**Tracked pipe inspection crawler**

**Who and why**
- Pipeline contractors inspect emptied, gas-free steel pipes for bad welds and damage. Today people crawl in.
- Their own mechanics service the machine on site.
- Volume: 20 a year.

**Where it works**
- Pipes of 1,200 to 1,400 mm bore, in straight runs up to 300 m. It also drives over flat ground to the launch door.
- Slopes to 15 degrees; weld beads and scale 10 mm high.
- Spray, mud and standing water 50 mm deep; -10 to 45 °C.
- No explosion protection is needed.

**What it must do**
- Drive at 0.5 m/s or more and work for 2 hours, with one operator at the launch door.
- Show live video of the dark pipe's wall all round, and of the floor from no more than 1.5 m ahead of the machine.
- Carry 20 kg of self-powered instruments, whose base has four M6 screws on 240 x 200 mm.
- Stop on a button, and by itself when contact with the operator is lost. Stay put on the slope.
- When dead, let itself be drawn out by a line.

**Limits**
- Without instruments: 1,300 mm long, 1,000 mm wide, 600 mm high, 85 kg (site lift table).
- A worn track is changed with hand tools in half a day.

**Cost**
- 9,000 euros to build, with at most 2,000 euros of dedicated tooling.

**Who makes it**
- A machine builder with about 25 people. It has welding, turning, milling, sheet metal, printing and an electronics bench. Foundries, moulders, forges, gear cutters, platers and board makers are within a day's drive.

The designer's answer:

**What the pipe does to a flat-footed machine**

With instruments I reckon on 90 kg, or 883 N. A 15 degree slope asks 883 x sin 15 = 229 N. Track drag, taken as 15% of the load square to the ground, adds 128 N, so the climb needs 357 N on a flat slope.

The tracks are 780 mm over their outer edges. In a 1,200 mm pipe those edges touch where the wall leans asin(390/600) = 40.5 degrees. Each track then carries 441 N and is pushed inwards by 441 x tan 40.5 = 377 N. Guide lugs and wheels must take that. The leaning wall also presses harder than flat ground, so drag rises to 128 / cos 40.5 = 168 N and the climb to 397 N.

Canted tracks would lie flat on the wall. But the right cant is 32 degrees in the small pipe and 27 in the large one, and on the way to the launch door they would run on their edges. I keep them level. How fast the outer edge then wears is open: a trial run must show how often a track needs changing.

**Width, length and what lies between the tracks**

The hull is a tub 430 mm wide between two 150 mm tracks, under fenders 900 mm across. In the smallest pipe the skirts' lower edges clear the wall by 18 mm. Tracks 250 mm wide would bring the machine to 1,109 mm over its screw heads, past the limit.

Two 12.8 V, 20 Ah LiFePO4 batteries lie side by side. One behind the other, they would allow a narrower tub but add 167 mm to a length of 1,166, which is also too much.

A cable to the operator could feed the machine and pull it home. At 50 g/m, 300 m weighs 15 kg and needs a driven reel or a second person. I choose batteries and a 2.4 GHz radio, and put a recovery eye on the tail.

**A hull without tooling**

The tub is folded and welded from 3 mm 5052 aluminium. In steel of the same thickness, the pan and hatch alone would add 16 kg and take the estimated 70 kg past 85. A moulded hull would spend the tooling budget on its first mould.

One strip forms nose, floor and tail, so no seam crosses the belly. Studs welded to the floor hold the batteries and power units, and nothing pierces it. Two bulkheads brace the walls.

The hatch closes on foam squeezed from 5 to 3.5 mm, with 20 screws. One screw stands 10 mm out of step, so the hatch fits one way only. The instruments sit on its rear half. As a central load on a 400 mm span, 200 N bends the 3 mm plate by about 0.017 x 200 x 400² / 173,000 = 3 mm.

**Tracks, wheels and their frame**

A track of our own needs a mould, so I buy a snowmobile track: 31 pitches of 76.2 mm, with steel clips. Eight teeth give a radius of 8 x 76.2 / 2π = 97 mm. The sprockets are milled from HDPE.

On each side, two 6 mm rails of 6061 stand 179 mm apart, tied by two milled cross beams and four road axles. Four acetal wheels straddle the guide lugs. Road wheels and idlers run on sealed stainless bearings, behind greased shields that keep out mud. There is no suspension; at 0.5 m/s I leave the bumps to the rubber.

The front idler slides 30 mm. An M10 screw in the front beam pushes it forward, and a ratchet reaches the screw through the skirt.

**Enough pull from a wheelchair motor**

A 250 W wheelchair gearmotor with brake and encoder is far cheaper than a special drive. It is 266 mm long, so two would not fit in line across the 424 mm inside the tub. They lie lengthwise, with right-angle gearboxes.

Driving the sprockets directly would give about 12.5 N m a side, or 257 N in all, short of the 397 N needed. A 25:12 chain raises that to 26 N m, or 2 x 26 / 0.097 = 536 N. The speed is 57.5 rpm, or 0.58 m/s.

Turning on flat ground, with friction of 0.6, takes 0.6 x 883 x 640 / (4 x 630) = 135 N a track against scrubbing and 66 N of drag. Each has 268 N.

At the 40 N m peak the chain pulls 40 / 0.038 = 1,053 N. Notches aside, the drive shaft is most stressed where the keyway ends on its 20 mm journal, 21 mm from the chain's line. There bending gives 35 MPa and the torque 28, together √(35² + 3 x 28²) = 60 MPa. Fatigue is still to be worked out with notch factors, there and at the circlip groove by the inner bearing, where bending reaches about 41 MPa. The shaft is stainless 420, to be hardened where its seal runs. A screw against a welded lug tensions the chain and takes its pull.

**Seeing over the hull's edge**

The camera pans 185 degrees each way and tilts from 18 down to 90 up, in a dome on a short mast. Its axis is 434 mm above the tread, so its line of sight just clears the hatch's front edge. In the small pipe it meets the lowest line of the floor about 1.2 m ahead of the tracks.

Looking back over a 300 mm instrument box would lift the dome to 603 mm, over the height limit. The box therefore hides part of the view astern.

The cup is printed in PA12 and painted to seal it, which needs no mould. One LED floodlight on the right fender is aimed by hand, 15 degrees down to 45 up.

That lamp lights only the pipe ahead. A side light on each fender, abreast of the camera, therefore lights the walls and roof beside the machine. Each gives 500 lm for 4 hours from its own battery, which spares the hull two more sockets and leads. Their faces lean 30 degrees outwards, so the dome lies behind them and is not dazzled, and they stay below the camera's line of sight over the fender's edge.

With a 120 degree beam, each has 500 / π = 159 cd on its axis. The crown of the 1,400 mm pipe is 1.04 m away and gets 2 x 159 x cos 48.5 x cos 18.5 / 1.04² = 185 lux.

**Power, stopping and leads**

The driver holds each motor to 20 A. That keeps the pack at about 43 A, below the 50 A fuse, which is below the batteries' 60 A protection. A chopper and resistor take the braking energy.

The stop button drops a self-holding relay, and with it the contactor, the brakes' supply and the camera motors. When the link is lost, the controller's program must switch off the contactor and the brakes. A hung program cannot do that and would let the machine run away. A watchdog timer on the controller board, separate from the processor, therefore drops the relay 0.2 s after the program's last pulse. In that time the machine drives 0.58 x 0.2 = 0.12 m. The brakes are spring-applied, so without power they close. On the slope each side must hold 229 x 0.097 / 2 = 11 N m at the sprocket; the brakes' torque isn't specified yet and must be chosen to suit.

Two ties keep the main positive lead off the left chain. The mast's harness lies in a loop on the batteries, so the hatch can be stood aside before it is unplugged. The lamp's lead runs in a welded cover above the track and unplugs at the lamp's back.

**Building it, and changing a track**

The tub is welded, coated and fitted with its thread inserts. Shafts and seals go in from inside, then inner rails and beams. Each track goes on with both sprockets inside it, so its lugs never cross a rim. Road wheels, outer rail and fender follow, then batteries, motors, chains, electronics, lamp, side lights and hatch. A track change leaves the sealed hull shut: fender, outer rail with the shaft's outer bearing, and road wheels come off, then the track with its sprockets.

**Check against the brief**

- Bore: met, with 18 mm clearance at 1,200, at the skirts, and 24 at 1,400, at the outer rails. Worn cleats reduce it.
- 10 mm beads: to be tested. In the small pipe they leave 18 - 10 = 8 mm at the skirts, and less as the tracks' edges bend or wear.
- 15 degree slope: met on rated torque, 536 N against 397. Wet grip and brake holding to be tested.
- Speed: met, 0.58 m/s.
- Two hours: to be tested, also at -10 °C. At the 150 W mean that I expect, 512 Wh / 150 W = 3.4 h; long climbs take more.
- Video over 300 m: to be tested.
- Floor view: met, 1.2 m. View all round: to be tested; the side lights give 185 lux even at the crown of the largest pipe, but the smoked dome takes part of it, and their batteries must last at -10 °C. Instruments hide part of the view astern, but only wall that the camera has already passed: their screw pattern, centred 250 mm behind it, begins 250 - 200 / 2 = 150 mm behind it.
- Instruments: met at rest, 20 kg on the M6 pattern with 3 mm of sag; shocks over beads to be tested.
- Button stop: provided on the tail, out of reach once the machine is in the pipe; to be tested. The operator's console, with a stop button of its own, isn't in the model yet. Lost-link stop: to be programmed and tested, with its watchdog.
- Recovery: met at the eye, rated for 230 kg, or 2,256 N. Dragging locked tracks up the slope takes 0.6 x 883 x cos 15 / cos 40.5 + 229 = 902 N, which calls for a winch at the launch door. The tail sheet behind the eye is to be tested.
- Size: met, 1,166 x 909 x 470 mm at the idler's foremost setting and over screw heads.
- Mass: met by estimate, 70 kg and 0.6 for the side lights; to be weighed.
- Water, mud and temperature: to be tested.
- Track change in half a day: to be tested.
- Cost and tooling: not costed, side lights included; the parts list must be priced against the 9,000 and 2,000 euros before release. The bought track and gearmotors, folded sheet and printed cup serve them.

Three small burdens remain. About 90 mm of edge in each fender's corner reliefs, and the gap round the lamp's plug, must be filed by hand. The charger must start without sensing the pack, because a diode keeps the socket dead. The side lights are charged and switched on one by one.

design.py (build123d, millimetres) builds the pieces and their assembly, and ends with product, the parts list, where each made piece names the folder of its shop programs. Its other words: bodies: what moves as one, the first standing still; joins: how the copies of a body hold; joints: a tree, each at 0 in the pose drawn; couples: gears, screws, belts and cables; followers: pushed along until they touch; rolls: how it runs on the floor; springs: their two ends; cables: drawn only; order: each copy with the way it comes from, and how far; show: about six seconds of the product at work; along: threaded on before the wire is fixed; bends: pressed aside as the other moves; carries: the load of its use; yearly: how many are made in a year; spec: the ratings, loads, sizes and flows of such a product; drives: what moves each axis; tools: tool points with their payload. Part 1 of 5:

FILE: design.py
import math
from contextlib import contextmanager

from build123d import *


UP, DOWN, AFT, FORE, RIGHT, LEFT = (0, 0, 1), (0, 0, -1), (0, 1, 0), (0, -1, 0), (1, 0, 0), (-1, 0, 0)
ON = (Align.CENTER, Align.CENTER, Align.MIN)
UNDER = (Align.CENTER, Align.CENTER, Align.MAX)
CUT = Mode.SUBTRACT
CLEAR = {2.5: 2.9, 3: 3.4, 4: 4.5, 5: 5.5, 6: 6.6, 8: 9, 10: 11}  # clearance holes, ISO 273 medium
SINK = {3: 6.7, 6: 13.6, 8: 17.9}  # countersinks for ISO 10642
EDGE, LEAD_IN = 0.5, 1.5  # chamfers of bores and shaft ends, and of what must find its hole in a rail
BREAK = 0.4  # chamfer of the cut edges that a hand meets
TIGHT, TIGHT_PLASTIC = 0.02, 0.16  # interference of bearings, keys and bushes in metal, and of bearings in acetal, which grows 0.1 by 45 C
SLIP = 0.02  # play of the bearing ring that slides into place, g6 or H7

# Hull
DECK, CREASE, BELLY = 260, 167, 75  # heights above the tread
TUB_HALF, NOSE = 215, 525  # the tail repeats the nose
RAKE_END = NOSE - (CREASE - BELLY)  # the rake is 45 degrees
SHEET, BEND = 3, 4
THIN, THIN_BEND = 2, 2  # bulkheads, trays, straps and camera plates
WALL_IN, FLOOR = TUB_HALF - SHEET, BELLY + SHEET
OPENING_X, OPENING_Y = 184, 486  # half the opening under the hatch
RELIEF = 3  # of the bends, welded shut with the seams
BULKHEAD_FRONT, BULKHEAD_REAR, BULKHEAD_TOP, BULKHEAD_FLANGE = -225, 30, 235, 22
DUCT_D, DUCT_Z, DUCT_INNER, DUCT_OUTER = 30, 205, 35, 100  # cable holes of the bulkheads
GUSSET = 14
FENDER_HALF, FENDER_END, FENDER_SHEET, LIP = 450, 510, 2, 15
SKIRT_CREASE, SKIRT_BOTTOM = 160, 85
FENDER_FLANGE, FENDER_BOLT_Z, FENDER_ACCESS = 34, 244, 14  # its screws are reached over the track, through holes in the skirt
HATCH_HALF, HATCH_END, HATCH_CORNER, HATCH_HOLE = 216, 515, 6, 7
GASKET, GASKET_SET = 5, 3.5  # the rivet nuts' heads stop the squeeze
GASKET_OUT, GASKET_IN = (212, 513), (OPENING_X, OPENING_Y)
HATCH_UNDER = DECK + GASKET_SET
HATCH_TOP = HATCH_UNDER + SHEET
SCREW_X, SCREW_PITCH, SCREW_Y, END_PITCH = 200, 182, 500, 105
SIDE_SCREWS = [(k - 2.5) * SCREW_PITCH for k in range(6)]
END_SCREWS = [(k - 1.5) * END_PITCH for k in range(4)]
FENDER_BOLTS = [((k - 2) * SCREW_PITCH, FENDER_BOLT_Z) for k in range(5)]
HATCH_KEY = 10  # the rear left screw stands so far out of step, so that the hatch goes on one way only
END_HOLES = [(x, -SCREW_Y) for x in END_SCREWS] + [(x + HATCH_KEY * (x == END_SCREWS[0]), SCREW_Y) for x in END_SCREWS]
TALL_SCREWS = [(s * SCREW_X, SIDE_SCREWS[k]) for s in (-1, 1) for k in (1, 4)] + [(END_SCREWS[k], -SCREW_Y) for k in (0, 3)] + [(END_SCREWS[k], SCREW_Y) for k in (1, 2)]
HATCH_SCREWS = [(s * SCREW_X, y) for s in (-1, 1) for y in SIDE_SCREWS] + END_HOLES
PAYLOAD_Y, PAYLOAD_PATTERN = 250, (240, 200)  # four flush M6 nuts for the instruments
RIVET_HOLE, RIVET_HEAD, RIVET_SINK, CLINCH_HOLE = 9, 13, 12, {3: 4.2, 4: 5.4}
STUD_FLANGE, STUD_HOLE, STUD_WASHER = {4: 5.5, 6: 7.5}, {4: 6, 6: 8}, (6.4, 12, 1.6)  # weld studs, ISO 13918 PT
BONDED_SEALS = {8: (8.7, 10.6, 14, 1), 10: (10.7, 12.6, 16, 1.5), 22: (22.7, 25.3, 30, 2)}  # lip, ring inside and outside, thickness
SEALED_HOLE = {8: 8.6, 10: 10.6, 22: 22.2}  # close holes, so that a bolt's seal is carried all round
STIFFENER_HALF, STIFFENER_WIDE, STIFFENER_DEEP = 180, 70, 20
TAB_WIDE, TAB_FLAT, TAB_RISE, TAB_ANGLE, TAB_TURN = 16, 50, 18, 25, -14
AERIAL_AT, AERIAL_TURN, AERIAL_LONG, AERIAL_D, AERIAL_HOLE = (118, -480), 44, 175, 10, 6.8
AERIAL_RISE, KNUCKLE_TONGUE, KNUCKLE_PIN = AERIAL_D / 2 + 2.5, 5, 3
PANEL_Z, EYE_X, STOP_X, ISOLATOR_X, CHARGE_X, VENT_X = 212, 0, 140, -140, 70, -70  # fittings of the tail
GUARD_WIDE, GUARD_DEEP, GUARD_UNDER, GUARD_OVER = 80, 48, 37, 32  # round the isolator's key
STOP_GUARD_DEEP = 15  # shields the button's collar only: its whole head stands clear, even when pressed
CHARGE_CONTACTS, CAP_EYE_THICK, CAP_EYE_DROP, CAP_TOP, CAP_STUD = [(-3.5, 0), (3.5, 0)], 0.5, 15, 11, 4  # charging socket and its cap's cord
CAP_FOOT = CAP_EYE_THICK + 3.2
EYE_PLATE, EYE_PLATE_THICK = (90, 70), 4  # spreads the recovery line's pull
PANEL_HOLES = {EYE_X: SEALED_HOLE[10], STOP_X: 22.3, ISOLATOR_X: 22.3, CHARGE_X: 16.2, VENT_X: 12.2}

# Track: 3 inch pitch, one row of windows
TRACK_X, TRACK_WIDE, TRACK_PITCHES, TEETH = 315, 150, 31, 8
AXLE_Z, IDLER_Y = 125, -470
DRIVE_Y = 405
CORD_R = 97  # of the cords round a sprocket; the next four are measured outward from the cords
BELT_IN, CHANNEL_OUT, BAND_OUT, CLEAT_OUT = -3, 3, 6, 14
CHANNEL_WIDE, WINDOW_WIDE, BAR_LONG, CLEAT_THICK, CLEAT_WAVE = 42, 26, 34, 6, 4
CLIP_WIDE, CLIP_THICK = 24, 1.5
CORD_IN, CORD_OUT, CORD_THICK = 15, 18, 1  # the steel cords that link the clips' cross rods
LUG_IN, LUG_OUT, LUG_HIGH, LUG_BASE, LUG_TOP = 21, 33, 14, 30, 18  # guide lugs
CLEAT_ANGLE = 176  # where a cleat stands on the idler, from aft over the top
WHEEL_R, WHEEL_HALF, WAIST_R, WAIST_HALF, WHEEL_BORE = 38, 60, 18, 35, 25
RIM_BORE, RIM_PROUD = 60, 3
WHEEL_Z = WHEEL_R - BELT_IN + CLEAT_OUT
WHEEL_FIRST, WHEEL_LAST, WHEELS = -355, 285, 4
WHEEL_YS = [WHEEL_FIRST + k * (WHEEL_LAST - WHEEL_FIRST) / (WHEELS - 1) for k in range(WHEELS)]
SPROCKET_R, SPROCKET_WIDE, TOOTH_R, TOOTH_WIDE, TOOTH_ROOT, TOOTH_TIP = CORD_R + BELT_IN, 38, 101, 20, 34, 26
SPROCKET_WEB, SPROCKET_RECESS, TOOTH_FILLET = 18, 156, 4.5
LIMITER_D, LIMITER_HOLE = 10, 9.9  # steel sleeves in the web take the bolts' preload
HUB_D, HUB_FLANGE, HUB_FLANGE_THICK, HUB_PCD, HUB_BOLTS = 60, 100, 12, 80, 4
IDLER_HUB_HALF, DRIVE_HUB_HALF = 35, 25

# Bearings as (bore, outside, width, inner ring); circlip grooves to DIN 471 and 472
B6004, B6005, B6803 = (20, 42, 12, 27), (25, 47, 12, 32), (17, 26, 5, 19.9)
CLIP_LAND, BORE_CLIP, BORE_SLOT, BORE_GROOVE = 6, 1.75, 1.85, 2.5
END_PLAY, SHOULDER = 0.5, 2.5
WHEEL_SEAT, IDLER_SEAT = WHEEL_HALF - RIM_PROUD - CLIP_LAND, IDLER_HUB_HALF - CLIP_LAND  # outer faces of the bearings
SHIELD_LONG, SHIELD_NECK, SHIELD_GAP = CLIP_LAND + RIM_PROUD, 2.5, 0.5  # a labyrinth before each wheel bearing, packed with waterproof grease
WHEEL_JOURNAL, IDLER_JOURNAL = WHEEL_SEAT + SHIELD_LONG, IDLER_SEAT + SHIELD_LONG

# Track frame
RAIL_THICK, RAIL_OUTER = 6, 400
RAIL_INNER = TUB_HALF + RAIL_THICK  # the two faces that look at the track
RAIL_OUTLINE = [(-480, 207), (-480, 140), (-381, 41), (311, 41), (476, 100), (476, 150), (420, 162), (-398, 162), (-423, 207)]
RAIL_CORNER = 12
RAIL_WINDOWS, RAIL_WINDOW_Z, RAIL_WINDOW_HIGH = [(-252, -80), (-55, 124), (176, 285)], 108, 70
PILOT_D, PILOT_LONG, AXLE_TAP = 14, 5, 24
ROAD_AXLE_D, IDLER_AXLE_D = 25, 30
BEAM_YS, BEAM_THICK, BEAM_HIGH, BEAM_BOLT, BEAM_TAP, BEAM_WINDOW = (-278, 150), 20, 44, 13, 21, (52, 26, 78)  # a window's length and height, and their pitch
SPACERS = [(-450, 178), (310, 130)]
SPACER_D, SPACER_WAIST, SPACER_FLANGE = 55, 24, 6
SPACER_LONG = FENDER_HALF - FENDER_SHEET - RAIL_OUTER - RAIL_THICK
RAIL_BOLTS = [(y, 92) for y in (-350, -278, -67, 150, 312)]  # bolts that hold the inner rail to the wall just above the floor
TAKE_UP = (-12, 18)  # the idler's travel: forward to take up wear, aft to free the track
JACK_SLOT, JACK_SLOT_Y = (50, 50), -222  # in the skirt, for a ratchet on the jack screw
BLOCK_THICK, BLOCK_HIGH, BLOCK_LONG, BLOCK_LUG, BLOCK_LUG_THICK, BLOCK_PLAY = 9, 32, 135, 20, 22, 0.2
BLOCK_SOCKET, BLOCK_SOCKET_DEEP = 20, 3
SLOT_HIGH, TONGUE_FROM, TONGUE_TO, TONGUE_DEEP = 20, 47, 125, 5.5
YOKE_THICK, YOKE_BOLT = 15, 13  # the yoke's bolts, from the rail's face
JACK_LONG = 70  # the screw runs in the front beam, and its tip pushes the yoke against the track's pull
BLOCK_INNER, BLOCK_OUTER = RAIL_INNER + BLOCK_PLAY + BLOCK_THICK, RAIL_OUTER - BLOCK_PLAY - BLOCK_THICK

# Drive
CARRIER_D, CARRIER_THICK, CARRIER_SPIGOT, CARRIER_BORE, CARRIER_PCD, CARRIER_TAP = 88, 24, 50, 34, 66, 15  # holds bearing and seal in one bore
CARRIER_RING, CARRIER_GROOVE_WIDE, CARRIER_GROOVE_DEEP = (76, 2), 2.8, 1.5  # the O-ring lies outside the blind threads
SEAL_SHAFT, SEAL_D, SEAL_WIDE, SEAL_NOSE, SEAL_RAMP = 32, 42, 7, 29, 20  # DIN 3760: the lip rides up a 20 degree cone
V_RING_WIDE, V_RING_HIGH = 6, 4  # V-rings VA 25 and VA 32, as fitted
TAIL_D, TAIL_THICK, TAIL_WASHER = 80, 14, (8.4, 24, 2)  # housing of the outer bearing, which floats in it
TAIL_WALL, TAIL_SPIGOT = 3, 21  # a V-ring runs on its back wall, and a sealing cap shuts its spigot
INNER_BEARING, OUTER_BEARING = WALL_IN - CARRIER_THICK + CLIP_LAND, RAIL_OUTER - 9  # their inboard faces
SHAFT_D, SHAFT_END_D = B6005[0], B6004[0]
SHAFT_IN, SHAFT_STEP, SHAFT_SHOULDER, SEAL_TRACK_END = 138, 166, INNER_BEARING + B6005[2], RAIL_INNER + V_RING_WIDE + 1
SHAFT_OUT = OUTER_BEARING + B6004[2] - EDGE
SHAFT_GROOVE, SHAFT_SLOT, SHAFT_CLIP = 23.9, 1.3, DRIVE_HUB_HALF + 0.1
HUB_KEY, CHAIN_KEY, MOTOR_KEY = (8, 7, 40, 4), (6, 6, 20, 3.5), (5, 5, 20, 3)  # DIN 6885: width, height, length, depth in the shaft
CHAIN_PITCH, CHAIN_ROLLER, CHAIN_TOOTH, CHAIN_LINKS, BIG_TEETH, SMALL_TEETH = 9.525, 6.35, 5.3, 44, 25, 12  # 06B-1
BIG_HUB, SMALL_HUB = (57, 28), (25, 25)  # diameter and length
CHAIN_X = SHAFT_IN + CHAIN_TOOTH / 2
GEARBOX_X, GEARBOX_WIDE, GEARBOX_LONG, GEARBOX_FOOT, WORM_RISE, GEARBOX_BOLTS = 100, 58, 80, -41, 30, (44, 54)
MOTOR_D, MOTOR_FROM, MOTOR_TO, BRAKE_TO, ENCODER_TO = 80, -55, -180, -212, -226  # along y from the output shaft
OUTPUT_D, OUTPUT_END = 14, 163
PLATE_THICK, PLATE_SIZE, PLATE_BOLTS, PLATE_SLOT, PLATE_AHEAD = 6, (150, 130), (126, 90), 24, 20
PLATE_WASHER = (6.4, 17, 3)  # DIN 7349
BED_THICK, BED_WINDOW, BED_INSERT = 8, (90, 70), 10  # welded to the floor under both motor plates; steel inserts take their bolts
BED_TOP = FLOOR + BED_THICK
JACK_LUG, JACK_LUG_X, JACK_LUG_GAP, CHAIN_JACK_LONG = 20, 120, 11, 35  # a screw through each lug pushes the plate's edge against the chain's pull
SQUARE_NUT = (10, 5)  # DIN 557 M6: it bears on the lug, and a notch of the bed keeps it from turning
CHAIN_JACK_RISE = BED_THICK + PLATE_THICK / 2

# Supply and electronics
BATTERY, BATTERY_Y, POST_X = (181, 167, 77), -100, 74
BATTERY_X, BATTERY_Z = BATTERY[0] / 2, FLOOR + THIN
POST_Z = BATTERY_Z + BATTERY[2] / 2
STRAP_WIDE, STRAP_STUD, STRAP_END, PAD, PAD_SET, TRAY_SIDE = 30, 101, 113, 5, 3.5, 25
PAD_WIDE, PAD_LONG, PAD_SHORT, TRAY_WINDOW = 20, 150, 55, (130, 120)
FUSE_AT, DRIVER_AT, CONTACTOR_AT, FUSE_BLOCK_AT = (-167, 125), (0, 130), (-30, 391), (50, 391)
FUSE_EARS, DRIVER_EARS = [(0, -44), (0, 44)], [(x, y) for x in (-42, 42) for y in (-30, 30)]
CONTACTOR_EARS = FUSE_BLOCK_EARS = [(0, -30), (0, 30)]
CHOPPER_AT, RESISTOR_AT, DIODE_AT = (0, 62), (160, 125), (11, 391)
CHOPPER_EARS, RESISTOR_EARS, DIODE_EARS = [(-38, 0), (38, 0)], [(0, -58), (0, 58)], [(0, -20), (0, 20)]
POWER_UNITS = {"Brake chopper": (CHOPPER_AT, CHOPPER_EARS), "Brake resistor": (RESISTOR_AT, RESISTOR_EARS), "Fuse holder": (FUSE_AT, FUSE_EARS),
               "Motor driver": (DRIVER_AT, DRIVER_EARS), "Charge diode": (DIODE_AT, DIODE_EARS), "Contactor": (CONTACTOR_AT, CONTACTOR_EARS),
               "Fuse block": (FUSE_BLOCK_AT, FUSE_BLOCK_EARS)}  # the floor is their heat sink
EAR_THICK = 3
TRAY_Y, TRAY_SIZE, TRAY_FLANGE, MOUNT_HIGH = -335, (360, 160), 15, 15
TRAY_MOUNTS = [(x, TRAY_Y + y) for x in (-170, 170) for y in (-62, 62)]
TRAY_Z = FLOOR + STUD_WASHER[2] + MOUNT_HIGH
STANDOFF_HIGH, STANDOFF_D, BOARD_THICK, BOARD_CORNER = 10, 4.2, 1.6, 3
MODULE_Z = TRAY_Z + STANDOFF_HIGH
BOARD_AT, BOARD_SIZE, BOARD_HOLES = (-80, TRAY_Y), (160, 110), [(x, y) for x in (-75, 0, 75) for y in (-50, 50)]
COMPUTER_AT, COMPUTER_HOLES = (55, -372), [(x, y) for x in (-39, 19) for y in (-24.5, 24.5)]  # 58 x 49, for M2.5
RADIO_AT, RADIO_HOLES = (135, -362), [(x, y) for x in (-20, 20) for y in (-32, 32)]
CONVERTERS_AT, CONVERTER_HOLES = [(48, -290), (122, -290)], [(-30, 0), (30, 0)]
SENSOR_AT, SENSOR_HOLES = (30, -325), [(-10, 0), (10, 0)]
MODULES = [(BOARD_AT, BOARD_HOLES), (COMPUTER_AT, COMPUTER_HOLES), (RADIO_AT, RADIO_HOLES), (SENSOR_AT, SENSOR_HOLES), *[(spot, CONVERTER_HOLES) for spot in CONVERTERS_AT]]
STANDOFFS = {d: [(x + dx, y + dy) for (x, y), holes in MODULES for dx, dy in holes if (holes is COMPUTER_HOLES) == (d < 3)] for d in (2.5, 3)}
MOUNT_TAP = 5
TIE_BASE, LEAD_BUNDLE, MAST_BUNDLE = 3, 5.5, 13  # cable ties on adhesive mounts, and what they hold
WALL_TIE_YS, WALL_TIE_Z, HATCH_TIE_X = (250, 350), 205, 100
SOCKETS = {  # the middle of each keyed socket on the controller board
    "left encoder": (-62, 48), "left brake": (-48, 48), "supply": (-33, 47), "stop": (-21, 48), "contactor": (-9, 48),
    "driver": (12, 48), "lamp": (26, 48), "right brake": (40, 48), "right encoder": (58, 48),
    "5 V converter": (72, 30), "12 V converter": (72, 18), "tilt sensor": (70, 2), "computer": (70, -14),
    "pan motor": (52, -48), "pan home": (34, -48), "tilt": (-22, -48)}

# Camera head
STEM_D, BOWL_R, CUP_D, DOME_R = 30, 37.5, 154, 58
BOWL_TOP, CUP_FOOT_R, CUP_SHOULDER, CUP_BLEND, CUP_TOP, DOME_Z = 318, 38, 342, 22, 408, 412
TILT_Z, TILT_RANGE = 434, (-18, 90)  # high enough in the dome to look over the cup's rim at the floor before the nose
MAST_THREAD, MAST_PITCH, MAST_SPIGOT, MAST_SHANK = 22, 1.5, 22, 4.5  # M22 x 1.5; the plain shank centres the seal
MAST_FLATS, MAST_FLAT_PLAY = (-9.5, 10), 0.1  # two unequal flats clock the mast in the stiffener, and hold it against its nut
MAST_BASE = HATCH_TOP + BONDED_SEALS[MAST_THREAD][3]
MAST_BORE, MAST_ROOM, MAST_ROOM_DEEP, MAST_PILOT, MAST_PCD, MAST_TAP = 16, 36, 22, 42, 55, 9
CUP_WALL, CUP_FLOOR, CUP_RIB, LEDGE_R, LEDGE_Z, LEDGE_THICK = 3, 6, 28, 57, 400, 10
DOME_WALL, DOME_FLANGE_R, RING_PCD, RING_SCREWS = 2, 65, 139, 8
MAST_RING, DOME_RING = (65, 2.5), (120, 2.5)  # O-rings
RING_GROOVE = (3.5, 1.9)
HEAD_Z, HEAD_R, HEAD_BOSS_R = TILT_Z - 45, 56, 48
ONE_WAY = (45, 135, 225, 325)  # cup and head plate each go on one way only
HEAD_TOP = HEAD_Z + THIN
HOUSING_D, HOUSING_LONG, HOUSING_PILOT, HOUSING_PCD, HOUSING_TAP, HOUSING_RECESS = 44, 22, 30, 37, 7.5, 4
SPINDLE_BORE, SPINDLE_FLANGE, SPINDLE_FLANGE_THICK, SPINDLE_PILOT, SPINDLE_BOLTS = 9, 36, 4, 12, 19
SPINDLE_GROOVE, SPINDLE_SLOT = 16.2, 1.1
GEAR_Z, GEAR_THICK, MODULE, GEAR_TEETH, PINION_TEETH, BACKLASH = HEAD_Z + 10, 6, 0.8, 80, 20, 0.08
PINION_HUB, PINION_HUB_LONG, STEPPER_SHAFT, STEPPER_HOLES, STEPPER_PILOT = 13, 6, 5, 23, 22  # NEMA 11
PINION_BORE = STEPPER_SHAFT + 0.03
PAN_MOTOR_Y = MODULE * (GEAR_TEETH + PINION_TEETH) / 2
HOME_R, HOME_TAB, HOME_THICK, PAN_HOME_ANGLE, MAGNET = 26, 9, 4, 210, (4, 2)
MAGNET_HOLE, MAGNET_LIP, TILT_EAR = 3.9, 1, 0.8
SLIP_LONG, SLIP_FLANGE, SLIP_PCD, SLIP_TAP = 40, 2.4, 35, 8  # 22 mm capsule slip ring
ROTOR_RING, ROTOR_SEAT = (7.5, 2), (11, 3)  # an O-ring in the spindle turns its rotor without loading it sideways
YOKE_Z = GEAR_Z + GEAR_THICK
YOKE_HALF, YOKE_WIDE, YOKE_OVER, YOKE_EARS, EAR_OFFSET, EAR_PITCH, BUSH_D = 24, 30, 10, (46, 12), 8, 35, 5.5
CRADLE, CRADLE_HUB, CAMERA_HOLES, CAMERA_BACK, TILT_HOME = (40, 12, 34), 21, 28, 8, 12
TILT_FLATS, CLAMP_X, CLAMP_BOSS, CLAMP_FACE = 3, 16, 7.5, -8.5  # a set screw clamps the cradle on the tilt motor's flats
SPRING_WIRE, SPRING_D, SPRING_TURNS, SPRING_PITCH, SPRING_HOOK, SPRING_BEND = 0.5, 9.5, 6, 0.65, 4.5, 1
SPRING_WOUND = 210  # degrees, with the camera level: 6 to 12 N mm over the range keep the tilt motor's gears on one flank
SPRING_FLOOR, SPRING_ROOM, SPRING_ARBOR = -15.5, (-7, 10.5), 8  # its recess in the cradle's side
SPRING_HOLE, SPRING_HOLE_AT, SPRING_NOTCH, SPRING_NOTCH_AT = 1.5, (0, 8.5), 2, (-13, -10)  # its seats in cradle and yoke, from the tilt axis

# Lamp
LAMP_X, LAMP_FRONT, LAMP_Z, LAMP_SIZE, WINDOW = 318, -325, 356, (90, 76), (64, 47)
LAMP_NOTCH, LAMP_CORNER, BEZEL_CORNER, NUB_R, NUB_HIGH, NUB_DROP = 7, 3.5, 3, 5, 2, 6  # notches in the corners, and a nub on the bezel's side
BEZEL_THICK, LAMP_DEEP, LAMP_ROOM, WINDOW_CORNER = 8, 32, 14, 4.5
BEZEL_SCREWS, BEZEL_SINK, BEZEL_TAP = (74, 59), 7, 6.5  # from behind, so that the bezel's face is plain
LENS, LENS_THICK, LENS_CORNER, LENS_GASKET, LENS_GASKET_SET = (72, 55), 3, 6, 2, 1.6
LED_BOARD, LED_SCREWS, LED_PAD, INLET_DROP, LAMP_TAP = (62, 45), 54, 0.5, 16, 8
FIN_SLOTS, FIN_SLOT, FIN_DEEP = (-35, -19.5, -11.5, 11.5, 19.5, 35), (50, 5), 7
PIVOT_Y, PIVOT_Z, FINGER_R, FINGER, FINGER_PITCH, PEDESTAL, LAMP_AIM = -295, 307, 7.5, 3, 6.2, 24, (-45, 15)
LUG_PLATE, LUG_SCREWS, NUT_TRAP, FINGER_SLOT_DEEP = (42, 18, 3), 34, 3, 20
BEZEL_ROUND, BEZEL_CHAMFER, HEAD_ROOM = 3, 1.5, 6.2
FOOT_SINK, REFLECTOR_FOOT = 2.5, 4.4  # counterbores, and what is left under the reflector's
REFLECTOR_LAND = 1.5  # the upright lip in which each slope ends, beside the LEDs
FOOT_X, FOOT_Y, FOOT_SIZE, FOOT_THICK, FOOT_CORNER, FOOT_SCREWS = 321, -296, (124, 140), 8, 12, (64, 112)
FOOT_PAD, FOOT_PAD_RISE = (26, 18), 2  # a block at each end of its front edge
HUMP_AT, HUMP_WIDE, FOOT_POST_AT, FOOT_POST = (-48, -19), 23, (-24, -37), (6, 28)  # on the foot, from its middle
LEAD_AT, LEAD_SLOT, LEAD_COLLAR = (282, -284), (36, 13), 1.5  # the lamp's lead passes foot and fender here, with its coupler on
COUPLER_D, COUPLER_END = 9.5, 33  # straight, on the lamp's back
PLUG_Y, LEAD_Z, PLUG_OUT, PLUG_BOOT, PLUG_TILT = -255, 244, 15.5, 16, 12  # the lead's angled plug on the tub's wall
PLUG_GAP = (-292, -246, 252)  # for that plug, in the fender's flange
COVER_X, COVER_FLOOR, COVER_FOOT, COVER_RAMP = (236, 304), 24, 10, 35  # shields the lead from what the track carries
SIDE_LIGHT, SIDE_LIGHT_X, SIDE_LIGHT_TILT, SIDE_LIGHT_RISE = (60, 90, 20), 320, 30, 17  # leans outward, so that the camera's dome lies behind its face
SIDE_LIGHT_FOOT, SIDE_LIGHT_EARS = (30, 132, 5), [(0, -58), (0, 58)]


def circle_points(diameter, angles):
    return [(diameter / 2 * math.cos(math.radians(a)), diameter / 2 * math.sin(math.radians(a))) for a in angles]


def grid(size, middle=(0, 0)):
    return [(middle[0] + i * size[0] / 2, middle[1] + j * size[1] / 2) for i in (-1, 1) for j in (-1, 1)]


def shifted(points, by):
    return [(x + by[0], y + by[1]) for x, y in points]


def chain_centres():
    """Distance between the chain's sprockets, their pitch radii and the slope of the runs."""
    r1, r2 = [CHAIN_PITCH / 2 / math.sin(math.pi / n) for n in (BIG_TEETH, SMALL_TEETH)]
    centres = 100
    for _ in range(20):
        slope = math.asin((r1 - r2) / centres)
        centres = (CHAIN_LINKS - (BIG_TEETH + SMALL_TEETH) / 2 - (BIG_TEETH - SMALL_TEETH) * slope / math.pi) * CHAIN_PITCH / 2 / math.cos(slope)
    return centres, r1, r2, slope


OUTPUT_Z = BED_TOP + PLATE_THICK - GEARBOX_FOOT
CHAIN_TILT = math.asin((AXLE_Z - OUTPUT_Z) / chain_centres()[0])
OUTPUT_Y = DRIVE_Y - chain_centres()[0] * math.cos(CHAIN_TILT)
PLATE_Y = OUTPUT_Y - PLATE_AHEAD
PLATE_HOLES = grid(GEARBOX_BOLTS, (0, PLATE_AHEAD))
BED_END = PLATE_SIZE[1] / 2 + JACK_LUG_GAP + BED_THICK  # aft of the plates' middle
BED_HOLES = [spot for side in (-1, 1) for spot in grid(PLATE_BOLTS, (side * GEARBOX_X, 0))]
HUB_HOLES = circle_points(HUB_PCD, [k * 360 / HUB_BOLTS + 45 for k in range(HUB_BOLTS)])
CARRIER_HOLES = circle_points(CARRIER_PCD, (45, 135, 225, 315))
CARRIER_BOLTS = shifted(CARRIER_HOLES, (DRIVE_Y, AXLE_Z))
PAYLOAD_HOLES = grid(PAYLOAD_PATTERN, (0, PAYLOAD_Y))
BEAM_HOLES = [(y, AXLE_Z + s * BEAM_BOLT) for y in BEAM_YS for s in (-1, 1)]
BATTERY_STUDS = grid((2 * BATTERY_X, 2 * STRAP_STUD), (0, BATTERY_Y))
POWER_STUDS = [stud for spot, ears in POWER_UNITS.values() for stud in shifted(ears, spot)]
DUCTS = [(s * x, DUCT_Z) for s in (-1, 1) for x in (DUCT_INNER, DUCT_OUTER)] + [(s * (BATTERY_X + POST_X), POST_Z) for s in (-1, 1)]
MAST_HOLES = circle_points(MAST_PCD, ONE_WAY)
RING_HOLES = circle_points(RING_PCD, [(k + 0.5) * 360 / RING_SCREWS for k in range(RING_SCREWS)])
HEAD_HOLES = circle_points(2 * HEAD_BOSS_R, ONE_WAY)
HOUSING_HOLES = circle_points(HOUSING_PCD, (30, 150, 270))
SLIP_HOLES = circle_points(SLIP_PCD, (30, 150, 270))
SPINDLE_HOLES = grid((SPINDLE_BOLTS, SPINDLE_BOLTS))
PAN_HOME = circle_points(2 * HOME_R, (PAN_HOME_ANGLE,))[0]
PAN_HOME_SCREW = circle_points(2 * (HOME_R + HOME_TAB), (PAN_HOME_ANGLE,))[0]
EAR_HOLES = [(s * EAR_PITCH / 2, TILT_Z - YOKE_Z - EAR_OFFSET) for s in (-1, 1)]
TILT_HOME_SCREW = (HOME_TAB, TILT_Z - YOKE_Z - TILT_HOME)


# Sketches that several pieces share

def outline(points, radius=0):
    """A polygon, its corners rounded."""
    with BuildSketch(mode=Mode.PRIVATE) as shape:
        Polygon(*points, align=None)
        if radius:
            fillet(shape.vertices(), radius)
    return shape.sketch


def folded(path, thick, radius):
    """Section of a bent sheet: one face follows the path, and the metal lies to its left."""
    near = [Vector(p) for p in path]
    ways = [(b - a).normalized() for a, b in zip(near, near[1:])]
    lefts = [Vector(-w.Y, w.X) for w in ways]
    far = [p + (m + n) * (thick / (1 + m.dot(n))) for p, m, n in zip(near, lefts[:1] + lefts, lefts + lefts[-1:])]
    with BuildSketch(mode=Mode.PRIVATE) as section:
        Polygon(*[(p.X, p.Y) for p in near + far[::-1]], align=None)
        for k in range(1, len(near) - 1):
            to_left = ways[k - 1].cross(ways[k]).Z > 0
            fillet(section.vertices().sort_by_distance(near[k])[0], radius + thick * to_left)
            fillet(section.vertices().sort_by_distance(far[k])[0], radius + thick * (not to_left))
    return section.sketch


def half_section(outside, inside=(), broken=()):
    """Half the section of a turned piece. outside, inside: (diameter, from z, to z), rising in z; broken: corners (diameter, z) with a chamfer, or (diameter, z, its size)."""
    points = [(d / 2, z) for d, *ends in outside for z in ends]
    points += [(d / 2, z) for d, *ends in inside for z in ends][::-1] or [(0, points[-1][1]), (0, points[0][1])]
    with BuildSketch(mode=Mode.PRIVATE) as section:
        Polygon(*points, align=None)
        for d, z, *size in broken:
            chamfer(section.vertices().sort_by_distance((d / 2, z, 0))[0], *(size or [EDGE]))
    return Plane.XZ * section.sketch


def disc(diameter, *spots):
    with BuildSketch(mode=Mode.PRIVATE) as discs:
        with Locations(*(spots or [(0, 0)])):
            Circle(diameter / 2)
    return discs.sketch


def across(x):
    """The plane square to the axles at x; its own axes are y and z."""
    return Plane.YZ.offset(x)


def level(z):
    return Plane.XY.offset(z)


def facing(y):
    """The plane that faces forward at y; its own axes are x and z."""
    return Plane.XZ.offset(-y)


# Hull

def make_tub_pan(dressed=True):
    half = [(OPENING_Y, DECK), (NOSE, DECK), (NOSE, CREASE), (RAKE_END, BELLY)]
    with BuildPart() as pan:
        extrude(across(0) * folded([(-y, z) for y, z in half] + half[::-1], SHEET, BEND), amount=TUB_HALF, both=True)
        with BuildSketch(level(DECK)):
            with Locations(END_HOLES):
                Circle(RIVET_HOLE / 2)
        extrude(amount=-SHEET, mode=CUT)
        with BuildSketch(facing(NOSE)):
            for x, hole in PANEL_HOLES.items():
                with Locations((x, PANEL_Z)):
                    Circle(hole / 2)
        extrude(amount=SHEET, mode=CUT)
        if dressed:
            chamfer(pan_rim(pan.part, -1) + pan_rim(pan.part, 1), BREAK)
    return pan.part


def pan_rim(pan, side):
    """The outer edge of one side of the pan; the inner one lies in the weld."""
    skin = pan.faces().filter_by(lambda face: face.bounding_box().size.X > TUB_HALF and face.normal_at().dot(face.center() - (0, 0, CREASE)) > 0)
    return skin.edges().filter_by_position(Axis.X, side * TUB_HALF - EDGE, side * TUB_HALF + EDGE)


def tub_side(lamp_lead, drilled):
    step = SHEET * math.tan(math.radians(22.5))
    half = [(NOSE - SHEET, DECK - SHEET), (NOSE - SHEET, CREASE + step), (RAKE_END - step, FLOOR)]
    flange_end, bend_start = OPENING_Y - EDGE, DECK - SHEET - BEND
    with BuildPart() as side:
        with BuildSketch(across(WALL_IN)):
            add(outline([(-y, z) for y, z in half] + half[::-1], BEND))
            with Locations((0, bend_start)):
                Rectangle(2 * flange_end, LIP, align=(Align.CENTER, Align.MIN), mode=CUT)
            with Locations([(s * (flange_end + RELIEF / 2), bend_start + RELIEF) for s in (-1, 1)]):
                SlotOverall(4 * RELIEF, RELIEF, rotation=90, mode=CUT)
            with Locations((DRIVE_Y, AXLE_Z)):
                Circle(CARRIER_SPIGOT / 2 + 0.25, mode=CUT)
            for hole, spots in ((CLEAR[6], CARRIER_BOLTS), (SEALED_HOLE[8], BEAM_HOLES + SPACERS + RAIL_BOLTS)):
                with Locations(spots):
                    Circle(hole / 2, mode=CUT)
            if lamp_lead:
                with Locations((PLUG_Y, LEAD_Z)):
                    Circle(8.3 / 2, mode=CUT)  # M8 socket
        extrude(amount=SHEET)
        extrude(facing(0) * folded([(TUB_HALF, bend_start - 1), (TUB_HALF, DECK), (OPENING_X, DECK)], SHEET, BEND), amount=flange_end, both=True)
        if drilled:
            extrude(level(DECK) * disc(RIVET_HOLE, *[(SCREW_X, y) for y in SIDE_SCREWS]), amount=-SHEET, mode=CUT)
            with Locations([across(TUB_HALF).location * Pos(*spot) for spot in FENDER_BOLTS]):
                CounterSinkHole(RIVET_HOLE / 2, RIVET_SINK / 2, SHEET, 90)
    return side.part


def make_right_tub_side(drilled=True):
    return tub_side(True, drilled)


def make_left_tub_side(drilled=True):
    with BuildPart() as side:
        add(mirror(tub_side(False, drilled), Plane.YZ, mode=Mode.PRIVATE))
    return side.part


def make_bulkhead():
    with BuildPart() as bulkhead:
        extrude(across(0) * folded([(BULKHEAD_FLANGE, BULKHEAD_TOP), (0, BULKHEAD_TOP), (0, FLOOR)], THIN, THIN_BEND), amount=WALL_IN, both=True)
        extrude(facing(0) * disc(DUCT_D, *DUCTS), amount=-THIN, mode=CUT)
    return bulkhead.part


GUSSET_OUTLINE = [(0, 0), (0, -GUSSET), (1, -GUSSET), (GUSSET, -1), (GUSSET, 0)]


def make_corner_gusset():
    with BuildPart() as gusset:
        extrude(outline(GUSSET_OUTLINE), amount=LIP, dir=UP)
    return gusset.part


def skirt_edges(body):
    """The cut edges of the skirt's lips, and of the jack screw's slot on both faces."""
    lips = body.edges().filter_by(lambda edge: edge.length > LIP and abs(abs(edge.center().X) - FENDER_HALF + LIP) < 0.01)
    slots = [face.inner_wires().sort_by(SortBy.LENGTH)[-1] for face in body.faces().filter_by(Axis.X).sort_by(SortBy.AREA)[-2:]]
    return [*lips, *[edge for slot in slots for edge in slot.edges()]]


def top_lip_edges(body):
    return body.edges().filter_by(Axis.X).filter_by(lambda edge: edge.length > LIP and abs(edge.center().Z - DECK + LIP) < 0.01)


def flange_edges(body):
    """The cut edges of the fixing flange, on the face that looks at the track; the gap round the lamp's plug lies out of reach."""
    face = body.faces().filter_by(Axis.X).filter_by(lambda face: abs(abs(face.center().X) - TUB_HALF - FENDER_SHEET) < 0.01)[0]
    return face.outer_wire().edges().sort_by(Axis.Z)[:-1].filter_by(lambda edge: not PLUG_GAP[0] - EDGE < edge.center().Y < PLUG_GAP[1] + EDGE)


def lip_ends(body, tilt):
    """The short edges of the lips whose outer face looks up once the fender is tilted so far about x."""
    out = Vector(UP).rotate(Axis.X, -tilt)
    return body.faces().group_by(Axis((0, 0, 0), out))[-1].edges().filter_by(lambda edge: LIP / 2 < edge.length < 2 * LIP)


LIP_TILTS = range(90, 271, 45)


def fender(lamp, dressed):
    t, curl = FENDER_SHEET, 2 * FENDER_SHEET  # curl: the outer radius of every bend
    step, flat_end = curl * math.tan(math.radians(22.5)), FENDER_END - curl
    rim = [(flat_end, DECK - curl), (flat_end, SKIRT_CREASE + step), (FENDER_END - SKIRT_CREASE + SKIRT_BOTTOM - step, SKIRT_BOTTOM + curl)]
    rim = [(-y, z) for y, z in rim] + rim[::-1]
    lip = folded([(-t, 0), (curl, 0), (curl, LIP)], t, t)
    with BuildPart() as body:
        path = [(FENDER_HALF, DECK - LIP), (FENDER_HALF, DECK), (TUB_HALF, DECK), (TUB_HALF, DECK - FENDER_FLANGE)]
        extrude(facing(0) * folded(path, t, t), amount=flat_end, both=True)
        extrude(across(FENDER_HALF) * outline(rim), amount=t, dir=(-1, 0, 0))
        for a, b in zip(rim, rim[1:]):  # lips round the skirt
            along = Vector(0, b[0] - a[0], b[1] - a[1])
            way = along.normalized()
            root = Plane(Vector(FENDER_HALF, *a) + way * EDGE, x_dir=(0, way.Z, -way.Y), z_dir=way)
            extrude(root * lip, amount=along.length - 2 * EDGE, dir=way)
        for end in (-1, 1):  # lips of the top, mitred against those of the skirt
            root = Plane((TUB_HALF + curl + EDGE, end * flat_end, DECK), x_dir=(0, end, 0), z_dir=(-end, 0, 0))
            extrude(root * lip, amount=FENDER_HALF - TUB_HALF - 2 * curl - 2 * EDGE, dir=(1, 0, 0))
            with BuildSketch(facing(end * FENDER_END)):
                with Locations((FENDER_HALF - curl - LIP / 2, DECK - curl - LIP / 2)):
                    Rectangle(LIP * math.sqrt(2), EDGE * math.sqrt(2), rotation=45)
            extrude(amount=end * t, mode=CUT)
        with BuildSketch(across(FENDER_HALF)):
            add(disc(CLEAR[8], *SPACERS))
            add(disc(FENDER_ACCESS, *FENDER_BOLTS))
            with Locations((JACK_SLOT_Y, AXLE_Z)):
                RectangleRounded(*JACK_SLOT, 8)
        extrude(amount=-t, mode=CUT)
        extrude(across(TUB_HALF) * disc(HATCH_HOLE, *FENDER_BOLTS), amount=t, mode=CUT)
        extrude(level(DECK) * disc(CLINCH_HOLE[4], *shifted(SIDE_LIGHT_EARS, (SIDE_LIGHT_X, 0))), amount=-t, mode=CUT)
        if lamp:
            extrude(level(DECK) * disc(CLINCH_HOLE[4], *grid(FOOT_SCREWS, (FOOT_X, FOOT_Y))), amount=-t, mode=CUT)
            with BuildSketch(level(DECK)):
                with Locations(LEAD_AT):
                    SlotOverall(*[size + 2 * (LEAD_COLLAR + EDGE) for size in LEAD_SLOT])
            extrude(amount=-t, mode=CUT)
            with BuildSketch(across(TUB_HALF)):
                with Locations((PLUG_GAP[0], PLUG_GAP[2])):
                    RectangleRounded(PLUG_GAP[1] - PLUG_GAP[0], FENDER_FLANGE, 4, align=(Align.MIN, Align.MAX))
            extrude(amount=t, mode=CUT)
        if dressed:
            ends = [(edge, Vector(UP).rotate(Axis.X, -tilt)) for tilt in LIP_TILTS for edge in lip_ends(body, tilt)]
            front, *under, rear = flange_edges(body).sort_by(Axis.Y)
            chamfer([*skirt_edges(body), *top_lip_edges(body), *under], BREAK)
            for edge, out in ends + [(front, RIGHT), (rear, RIGHT)]:  # the ends of lips and flange, as far as their bends
                extrude(Plane(edge @ 0, x_dir=out, z_dir=edge % 0) * outline(circle_points(2 * BREAK, (0, 90, 180, 270))), amount=edge.length, mode=CUT)
            with Locations([across(FENDER_HALF).location * Pos(*spot) for spot in FENDER_BOLTS]):
                CounterSinkHole(FENDER_ACCESS / 2, FENDER_ACCESS / 2 + BREAK, t, 90)
    return body.part


def make_right_fender(dressed=True):
    return fender(True, dressed)


def make_left_fender(dressed=True):
    with BuildPart() as body:
        add(mirror(fender(False, dressed), Plane.YZ, mode=Mode.PRIVATE))
    return body.part


def make_lead_cover():
    """A trough under the fender, as deep as its lips; stones ride down its ramps. z = 0 is the fender's underside."""
    deep = LIP - 2 * FENDER_SHEET
    top = COVER_FLOOR / 2 + deep / math.tan(math.radians(COVER_RAMP))
    half = [(top + COVER_FOOT, 0), (top, 0), (COVER_FLOOR / 2, -deep)]
    with BuildPart() as cover:
        extrude(across(0) * folded(half + [(-y, z) for y, z in half[::-1]], FENDER_SHEET, FENDER_SHEET), amount=(COVER_X[1] - COVER_X[0]) / 2, both=True)
    return cover.part


def make_switch_guard(deep=GUARD_DEEP):
    """A channel round a switch; z = 0 is its underside, y = 0 the tail's face."""
    half, high = GUARD_WIDE / 2 + SHEET, SHEET + GUARD_UNDER + GUARD_OVER
    with BuildPart() as guard:
        extrude(facing(0) * folded([(-half, high), (-half, 0), (half, 0), (half, high)], SHEET, BEND), amount=deep, dir=AFT)
        fillet(guard.edges().filter_by(Axis.X).group_by(Axis.Z)[-1].group_by(Axis.Y)[-1], 10)
    return guard.part


def make_stop_guard():
    return make_switch_guard(STOP_GUARD_DEEP)


def make_hatch(machined=True):
    with BuildPart() as hatch:
        with BuildSketch():
            RectangleRounded(2 * HATCH_HALF, 2 * HATCH_END, HATCH_CORNER)
            Circle(SEALED_HOLE[MAST_THREAD] / 2, mode=CUT)
            with Locations(HATCH_SCREWS):
                Circle(HATCH_HOLE / 2, mode=CUT)
            with Locations(AERIAL_AT):
                Circle(AERIAL_HOLE / 2, mode=CUT)
        extrude(amount=SHEET)
        if machined:
            chamfer([edge for face in hatch.faces().filter_by(Axis.Z) for edge in face.outer_wire().edges()], BREAK)
            with Locations([(x, y, SHEET) for x, y in PAYLOAD_HOLES]):
                CounterSinkHole(RIVET_HOLE / 2, RIVET_SINK / 2, counter_sink_angle=90)
    return hatch.part


def make_hatch_stiffener():
    half = STIFFENER_WIDE / 2
    with BuildPart() as channel:
        extrude(across(0) * folded([(half, -STIFFENER_DEEP), (half, 0), (-half, 0), (-half, -STIFFENER_DEEP)], SHEET, BEND), amount=STIFFENER_HALF, both=True)
        with BuildSketch():
            Circle(MAST_THREAD / 2 + 0.3)
            with Locations((sum(MAST_FLATS) / 2, 0)):
                Rectangle(MAST_FLATS[1] - MAST_FLATS[0] + 2 * MAST_FLAT_PLAY, 2 * MAST_THREAD, mode=Mode.INTERSECT)
        extrude(amount=-SHEET, mode=CUT)
    return channel.part


def make_hatch_gasket():
    with BuildPart() as gasket:
        with BuildSketch():
            RectangleRounded(2 * GASKET_OUT[0], 2 * GASKET_OUT[1], HATCH_CORNER)
            RectangleRounded(2 * GASKET_IN[0], 2 * GASKET_IN[1], HATCH_CORNER, mode=CUT)
            with Locations(HATCH_SCREWS):
                Circle(RIVET_HEAD / 2, mode=CUT)
        extrude(amount=GASKET)
    return gasket.part


def make_lift_tab():
    angle = math.radians(TAB_ANGLE)
    path = [(-TAB_FLAT - TAB_RISE * math.cos(angle), TAB_RISE * math.sin(angle)), (-TAB_FLAT, 0), (TAB_WIDE / 2, 0)]
    with BuildPart() as tab:
        extrude(across(0) * folded(path, SHEET, BEND), amount=TAB_WIDE / 2, both=True)
        fillet(tab.edges().filter_by(lambda e: abs(e.length - SHEET) < 0.01 and abs(e.center().Y + TAB_FLAT) > TAB_RISE / 2), 5)
        extrude(disc(HATCH_HOLE), amount=SHEET, mode=CUT)
    return tab.part


def make_eye_plate():
    with BuildPart() as plate:
        with BuildSketch():
            RectangleRounded(*EYE_PLATE, 8)
            Circle(CLEAR[10] / 2, mode=CUT)
        extrude(amount=EYE_PLATE_THICK)
    return plate.part


# Track

def track_runs():
    """The cords' way, counterclockwise in y and z: for each wheel (centre, radius, angle on, angle off, length of the run after it)."""
    wheels = [((IDLER_Y, AXLE_Z), CORD_R), ((WHEEL_FIRST, WHEEL_Z), WHEEL_R - BELT_IN), ((WHEEL_LAST, WHEEL_Z), WHEEL_R - BELT_IN), ((DRIVE_Y, AXLE_Z), CORD_R)]
    leaving = []
    for (a, ra), (b, rb) in zip(wheels, wheels[1:] + wheels[:1]):
        far = math.dist(a, b)
        leaving.append((math.atan2(b[1] - a[1], b[0] - a[0]) - math.acos((ra - rb) / far), math.sqrt(far ** 2 - (ra - rb) ** 2)))
    return [(c, r, leaving[k - 1][0], leaving[k - 1][0] + (leaving[k][0] - leaving[k - 1][0]) % math.tau, leaving[k][1]) for k, (c, r) in enumerate(wheels)]


def round_point(centre, radius, angle):
    return (centre[0] + radius * math.cos(angle), centre[1] + radius * math.sin(angle))


def track_bars():
    """Each cross bar of the track: its place on the cords, the angle of its outward normal, and the wheel that it lies on."""
    runs = track_runs()
    length = sum(r * (off - on) + run for _, r, on, off, run in runs)
    bars = []
    for k in range(TRACK_PITCHES):
        s = (CORD_R * (math.radians(CLEAT_ANGLE) - runs[0][2]) + k * length / TRACK_PITCHES) % length
        for wheel, (centre, r, on, off, run) in enumerate(runs):
            arc = r * (off - on)
            if 0 <= s < arc + run:
                angle = min(on + s / r, off)
                bars.append((round_point(round_point(centre, r, angle), max(s - arc, 0), angle + math.pi / 2), math.degrees(angle), wheel if s < arc else None))
            s -= arc + run
    return bars


def track_band(inner, outer):
    """The loop between two heights over the cords."""
    runs = track_runs()
    with BuildSketch(mode=Mode.PRIVATE) as band:
        for height, mode in ((outer, Mode.ADD), (inner, CUT)):
            with BuildLine():
                for (c, r, on, off, _), (next_c, next_r, *_) in zip(runs, runs[1:] + runs[:1]):
                    ThreePointArc(*[round_point(c, r + height, a) for a in (on, (on + off) / 2, off)])
                    Line(round_point(c, r + height, off), round_point(next_c, next_r + height, off))
            make_face(mode=mode)
    return band.sketch


def at_bars(long, inner, outer):
    """The pieces of a band that lie at the cross bars."""
    with BuildSketch(mode=Mode.PRIVATE) as bars:
        with Locations([Location(spot, angle) for spot, angle, _ in track_bars()]):
            Rectangle(2 * CLEAT_OUT, long)
        add(track_band(inner, outer), mode=Mode.INTERSECT)
    return bars.sketch


def track_cords():
    with BuildPart(mode=Mode.PRIVATE) as cords:
        for x in (-CORD_OUT, CORD_IN):
            extrude(across(x) * track_band(-CORD_THICK / 2, CORD_THICK / 2), amount=CORD_OUT - CORD_IN, dir=RIGHT)
        extrude(across(0) * at_bars(BAR_LONG, -CORD_THICK / 2, CORD_THICK / 2), amount=CORD_IN, both=True)
    return cords.part

def make_track():
    half = TRACK_WIDE / 2
    wave = [(WINDOW_WIDE / 2 + 2, 0), (CHANNEL_WIDE / 2 + 3, CLEAT_WAVE), (half * 0.6, CLEAT_WAVE), (half * 0.75, 0), (half - 7, 0), (half, CLEAT_WAVE)]
    wave = [(-x, s) for x, s in wave[::-1]] + wave
    with BuildPart() as bar:  # a cleat and two guide lugs; z is outward, y along the track
        extrude(outline([(x, s - CLEAT_THICK / 2) for x, s in wave] + [(x, s + CLEAT_THICK / 2) for x, s in wave[::-1]]), amount=CLEAT_OUT, dir=UP)
        lug = outline([(-LUG_BASE / 2, BELT_IN), (-LUG_TOP / 2, BELT_IN - LUG_HIGH), (LUG_TOP / 2, BELT_IN - LUG_HIGH), (LUG_BASE / 2, BELT_IN), (0, 1)])
        for x in (-LUG_OUT, LUG_IN):
            extrude(across(x) * lug, amount=LUG_OUT - LUG_IN, dir=(1, 0, 0))
    with BuildPart() as track:
        extrude(across(0) * track_band(BELT_IN, BAND_OUT), amount=half, both=True)
        extrude(across(0) * track_band(CHANNEL_OUT, CLEAT_OUT), amount=CHANNEL_WIDE / 2, both=True, mode=CUT)
        extrude(across(0) * track_band(2 * BELT_IN, CLEAT_OUT), amount=WINDOW_WIDE / 2, both=True, mode=CUT)
        extrude(across(0) * at_bars(BAR_LONG, BELT_IN + CLIP_THICK, CHANNEL_OUT), amount=WINDOW_WIDE / 2, both=True)
        with Locations([Location((0, *spot), (angle - 90, 0, 0)) for spot, angle, _ in track_bars()]):
            add(bar.part)
        add(track_cords(), mode=CUT)
    return track.part


def make_track_core():
    """The steel of the track: clips, cross rods and cords."""
    with BuildPart() as clips:
        with BuildSketch(across(0)):
            add(at_bars(BAR_LONG + 2 * CLIP_THICK, BELT_IN, CHANNEL_OUT + CLIP_THICK))
            add(at_bars(BAR_LONG, BELT_IN + CLIP_THICK, CHANNEL_OUT), mode=CUT)
            add(at_bars(CLEAT_THICK + 2, 0, CLEAT_OUT / 2), mode=CUT)
        extrude(amount=CLIP_WIDE / 2, both=True)
        add(track_cords())
    return clips.part


# Running gear: turned pieces have z along their axle, outward, and 0 in the middle of the track

def tooth_outline():
    root = math.sqrt(SPROCKET_R ** 2 - (TOOTH_ROOT / 2) ** 2)
    tip = math.sqrt(TOOTH_R ** 2 - (TOOTH_TIP / 2) ** 2)
    with BuildSketch(mode=Mode.PRIVATE) as teeth:
        Circle(SPROCKET_R)
        with PolarLocations(0, TEETH):
            Polygon((root, -TOOTH_ROOT / 2), (tip, -TOOTH_TIP / 2), (tip, TOOTH_TIP / 2), (root, TOOTH_ROOT / 2), align=None)
        fillet([v for v in teeth.vertices() if abs(abs(math.degrees(math.atan2(v.Y, v.X) + math.pi / TEETH) % (360 / TEETH) - 180 / TEETH)) > 1], TOOTH_FILLET)
    return teeth.sketch


def make_track_sprocket():
    with BuildPart() as sprocket:
        Cylinder(SPROCKET_R, SPROCKET_WIDE)
        extrude(tooth_outline(), amount=TOOTH_WIDE / 2, both=True)
        for face in (-1, 1):
            extrude(level(face * SPROCKET_WEB / 2) * disc(SPROCKET_RECESS), amount=face * SPROCKET_WIDE, mode=CUT)
        Hole(HUB_D / 2)
        with Locations(HUB_HOLES):
            Hole(LIMITER_HOLE / 2)
    return sprocket.part


def bearing_seats(bearing, half, through, tight):
    """The bore of a wheel with a bearing and a circlip groove in each end."""
    outside, seat = bearing[1], half - CLIP_LAND
    end = [(outside - tight, seat - bearing[2], seat), (outside + BORE_GROOVE, seat, seat + BORE_SLOT), (outside - tight, seat + BORE_SLOT, half)]
    middle, relief = seat - bearing[2], outside - 2 * SHOULDER
    if through < relief:  # a recess that frees the inner ring
        middle, end = middle - 1, [(relief, middle - 1, middle)] + end
    return [(d, -b, -a) for d, a, b in end[::-1]] + [(through, -middle, middle)] + end


def hub_outside(half):
    seat = -SPROCKET_WEB / 2
    return [(HUB_D - 0.1, -half, seat - HUB_FLANGE_THICK), (HUB_FLANGE, seat - HUB_FLANGE_THICK, seat), (HUB_D - 0.1, seat, half)]


def make_idler_hub():
    half = IDLER_HUB_HALF
    with BuildPart() as hub:
        revolve(half_section(hub_outside(half), bearing_seats(B6005, half, B6005[1] - 2 * SHOULDER, TIGHT), [(d, s * half) for d in (HUB_D, B6005[1]) for s in (-1, 1)]))
        with Locations(HUB_HOLES):
            Hole(6 / 2)
    return hub.part


def make_drive_hub():
    half = DRIVE_HUB_HALF
    with BuildPart() as hub:
        revolve(half_section(hub_outside(half), [(SHAFT_D, -half, half)], [(d, s * half) for d in (HUB_D, SHAFT_D) for s in (-1, 1)]))
        with Locations(HUB_HOLES):
            Hole(6 / 2)
        Box(keyway_top(SHAFT_D, HUB_KEY), HUB_KEY[0], 2 * half, align=(Align.MIN, Align.CENTER, Align.CENTER), mode=CUT)
    return hub.part


def keyway_top(shaft, key):
    return shaft / 2 - key[3] + key[1] + 0.3


def make_road_wheel():
    outside = [(2 * WHEEL_R, -WHEEL_HALF, -WAIST_HALF), (2 * WAIST_R, -WAIST_HALF, WAIST_HALF), (2 * WHEEL_R, WAIST_HALF, WHEEL_HALF)]
    face = WHEEL_HALF - RIM_PROUD
    inside = [(RIM_BORE, -WHEEL_HALF, -face), *bearing_seats(B6004, face, WHEEL_BORE, TIGHT_PLASTIC), (RIM_BORE, face, WHEEL_HALF)]
    with BuildPart() as wheel:
        revolve(half_section(outside, inside, [(d, s * z) for d, z in ((2 * WHEEL_R, WHEEL_HALF), (RIM_BORE, WHEEL_HALF), (B6004[1], face)) for s in (-1, 1)]))
    return wheel.part


def shield(bearing):
    """Stands still on the axle, and fills the wheel's bore and covers its face but for a narrow gap; z = 0 is the inner ring's face."""
    bore, step = bearing[0] + 0.05, CLIP_LAND + SHIELD_GAP
    outside = [(bearing[3], 0, SHIELD_NECK), (bearing[1] - 2 * SHIELD_GAP, SHIELD_NECK, step), (RIM_BORE - 2 * SHIELD_GAP, step, SHIELD_LONG)]
    with BuildPart() as ring:
        revolve(half_section(outside, [(bore, 0, SHIELD_LONG)], [(bore, 0), (bearing[1], SHIELD_NECK)]))
    return ring.part


def make_wheel_shield():
    return shield(B6004)


def make_idler_shield():
    return shield(B6005)


def dead_axle(collar, journal, seat, inner, outer, pilot, pilot_long, nose):
    """An axle between two faces, with a pilot and an M8 thread at each end; it slides through the bearings up to its collar, and a sleeve makes the other collar."""
    a, b = inner - TRACK_X, outer - TRACK_X
    steps = [(pilot, a - pilot_long, a), (collar, a, -seat), (journal - SLIP, -seat, seat + END_PLAY), (pilot, seat + END_PLAY, b + pilot_long)]
    with BuildPart() as axle:
        revolve(half_section(steps, broken=[(pilot, a - pilot_long, nose), (pilot, b + pilot_long, nose), (journal, seat + END_PLAY)]))
        for z, way in ((a - pilot_long, 1), (b + pilot_long, -1)):
            extrude(level(z) * disc(8), amount=way * AXLE_TAP, mode=CUT)
    return axle.part


def make_road_axle():
    return dead_axle(ROAD_AXLE_D, B6004[0], WHEEL_JOURNAL, RAIL_INNER, RAIL_OUTER, PILOT_D - 0.15, PILOT_LONG, LEAD_IN)


def make_idler_axle():
    return dead_axle(IDLER_AXLE_D, B6005[0], IDLER_JOURNAL, BLOCK_INNER, BLOCK_OUTER, BLOCK_SOCKET - 0.1, BLOCK_SOCKET_DEEP - EDGE, EDGE)


def sleeve(outside, bore, seat, face):
    ends = (seat + END_PLAY, face - TRACK_X)
    with BuildPart() as tube:
        revolve(half_section([(outside, *ends)], [(bore, *ends)], [(bore, z) for z in ends]))
    return tube.part


def make_road_sleeve():
    return sleeve(ROAD_AXLE_D, PILOT_D, WHEEL_JOURNAL, RAIL_OUTER)


def make_idler_sleeve():
    return sleeve(IDLER_AXLE_D, BLOCK_SOCKET, IDLER_JOURNAL, BLOCK_OUTER)


SHAFT_KEYS = [(HUB_KEY, SHAFT_D, 0), (CHAIN_KEY, SHAFT_END_D, (SHAFT_IN + SHAFT_STEP) / 2 - TRACK_X)]


BEARING_CLIP = INNER_BEARING - TRACK_X - SHAFT_SLOT - 0.1
SEAL_RAMP_LONG = (SEAL_SHAFT - SEAL_NOSE) / 2 / math.tan(math.radians(SEAL_RAMP))


def make_drive_shaft(stock=0):
    """stock: what the lathe leaves for the grinder on the inner bearing's seat and the seal's track."""
    start, step, shoulder, track, tail, end = [x - TRACK_X for x in (SHAFT_IN, SHAFT_STEP, SHAFT_SHOULDER, SEAL_TRACK_END, OUTER_BEARING, SHAFT_OUT)]
    hub, slide, journal, ramp = DRIVE_HUB_HALF, SHAFT_D - 0.03, SHAFT_END_D - SLIP, shoulder + SEAL_RAMP_LONG * (1 + 2 * stock / (SEAL_SHAFT - SEAL_NOSE))
    steps = [(journal, start, step), (slide, step, BEARING_CLIP), (SHAFT_GROOVE, BEARING_CLIP, BEARING_CLIP + SHAFT_SLOT),
             (SHAFT_D + TIGHT / 2 + 2 * stock, BEARING_CLIP + SHAFT_SLOT, shoulder), (SEAL_NOSE, shoulder),
             *([(SEAL_SHAFT + 2 * stock, ramp, track), (SEAL_SHAFT, track, -hub)] if stock else [(SEAL_SHAFT, ramp, -hub)]),
             (slide, -hub, SHAFT_CLIP), (SHAFT_GROOVE, SHAFT_CLIP, SHAFT_CLIP + SHAFT_SLOT), (slide, SHAFT_CLIP + SHAFT_SLOT, tail), (journal, tail, end)]
    with BuildPart() as shaft:
        revolve(half_section(steps, broken=[(SHAFT_END_D, start), (SHAFT_D, step), (SEAL_SHAFT, -hub), (SHAFT_D, tail), (SHAFT_END_D, end)]))
        extrude(level(end) * disc(8), amount=-AXLE_TAP, mode=CUT)
        for (wide, high, long, deep), d, z in SHAFT_KEYS:
            with BuildSketch(across(d / 2 - deep)):
                with Locations((0, z)):
                    SlotOverall(long, wide - TIGHT, rotation=90)
            extrude(amount=high, mode=CUT)
    return shaft.part


SLOT_ENDS = (IDLER_Y + TONGUE_FROM + TAKE_UP[0], IDLER_Y + TONGUE_TO + TAKE_UP[1])
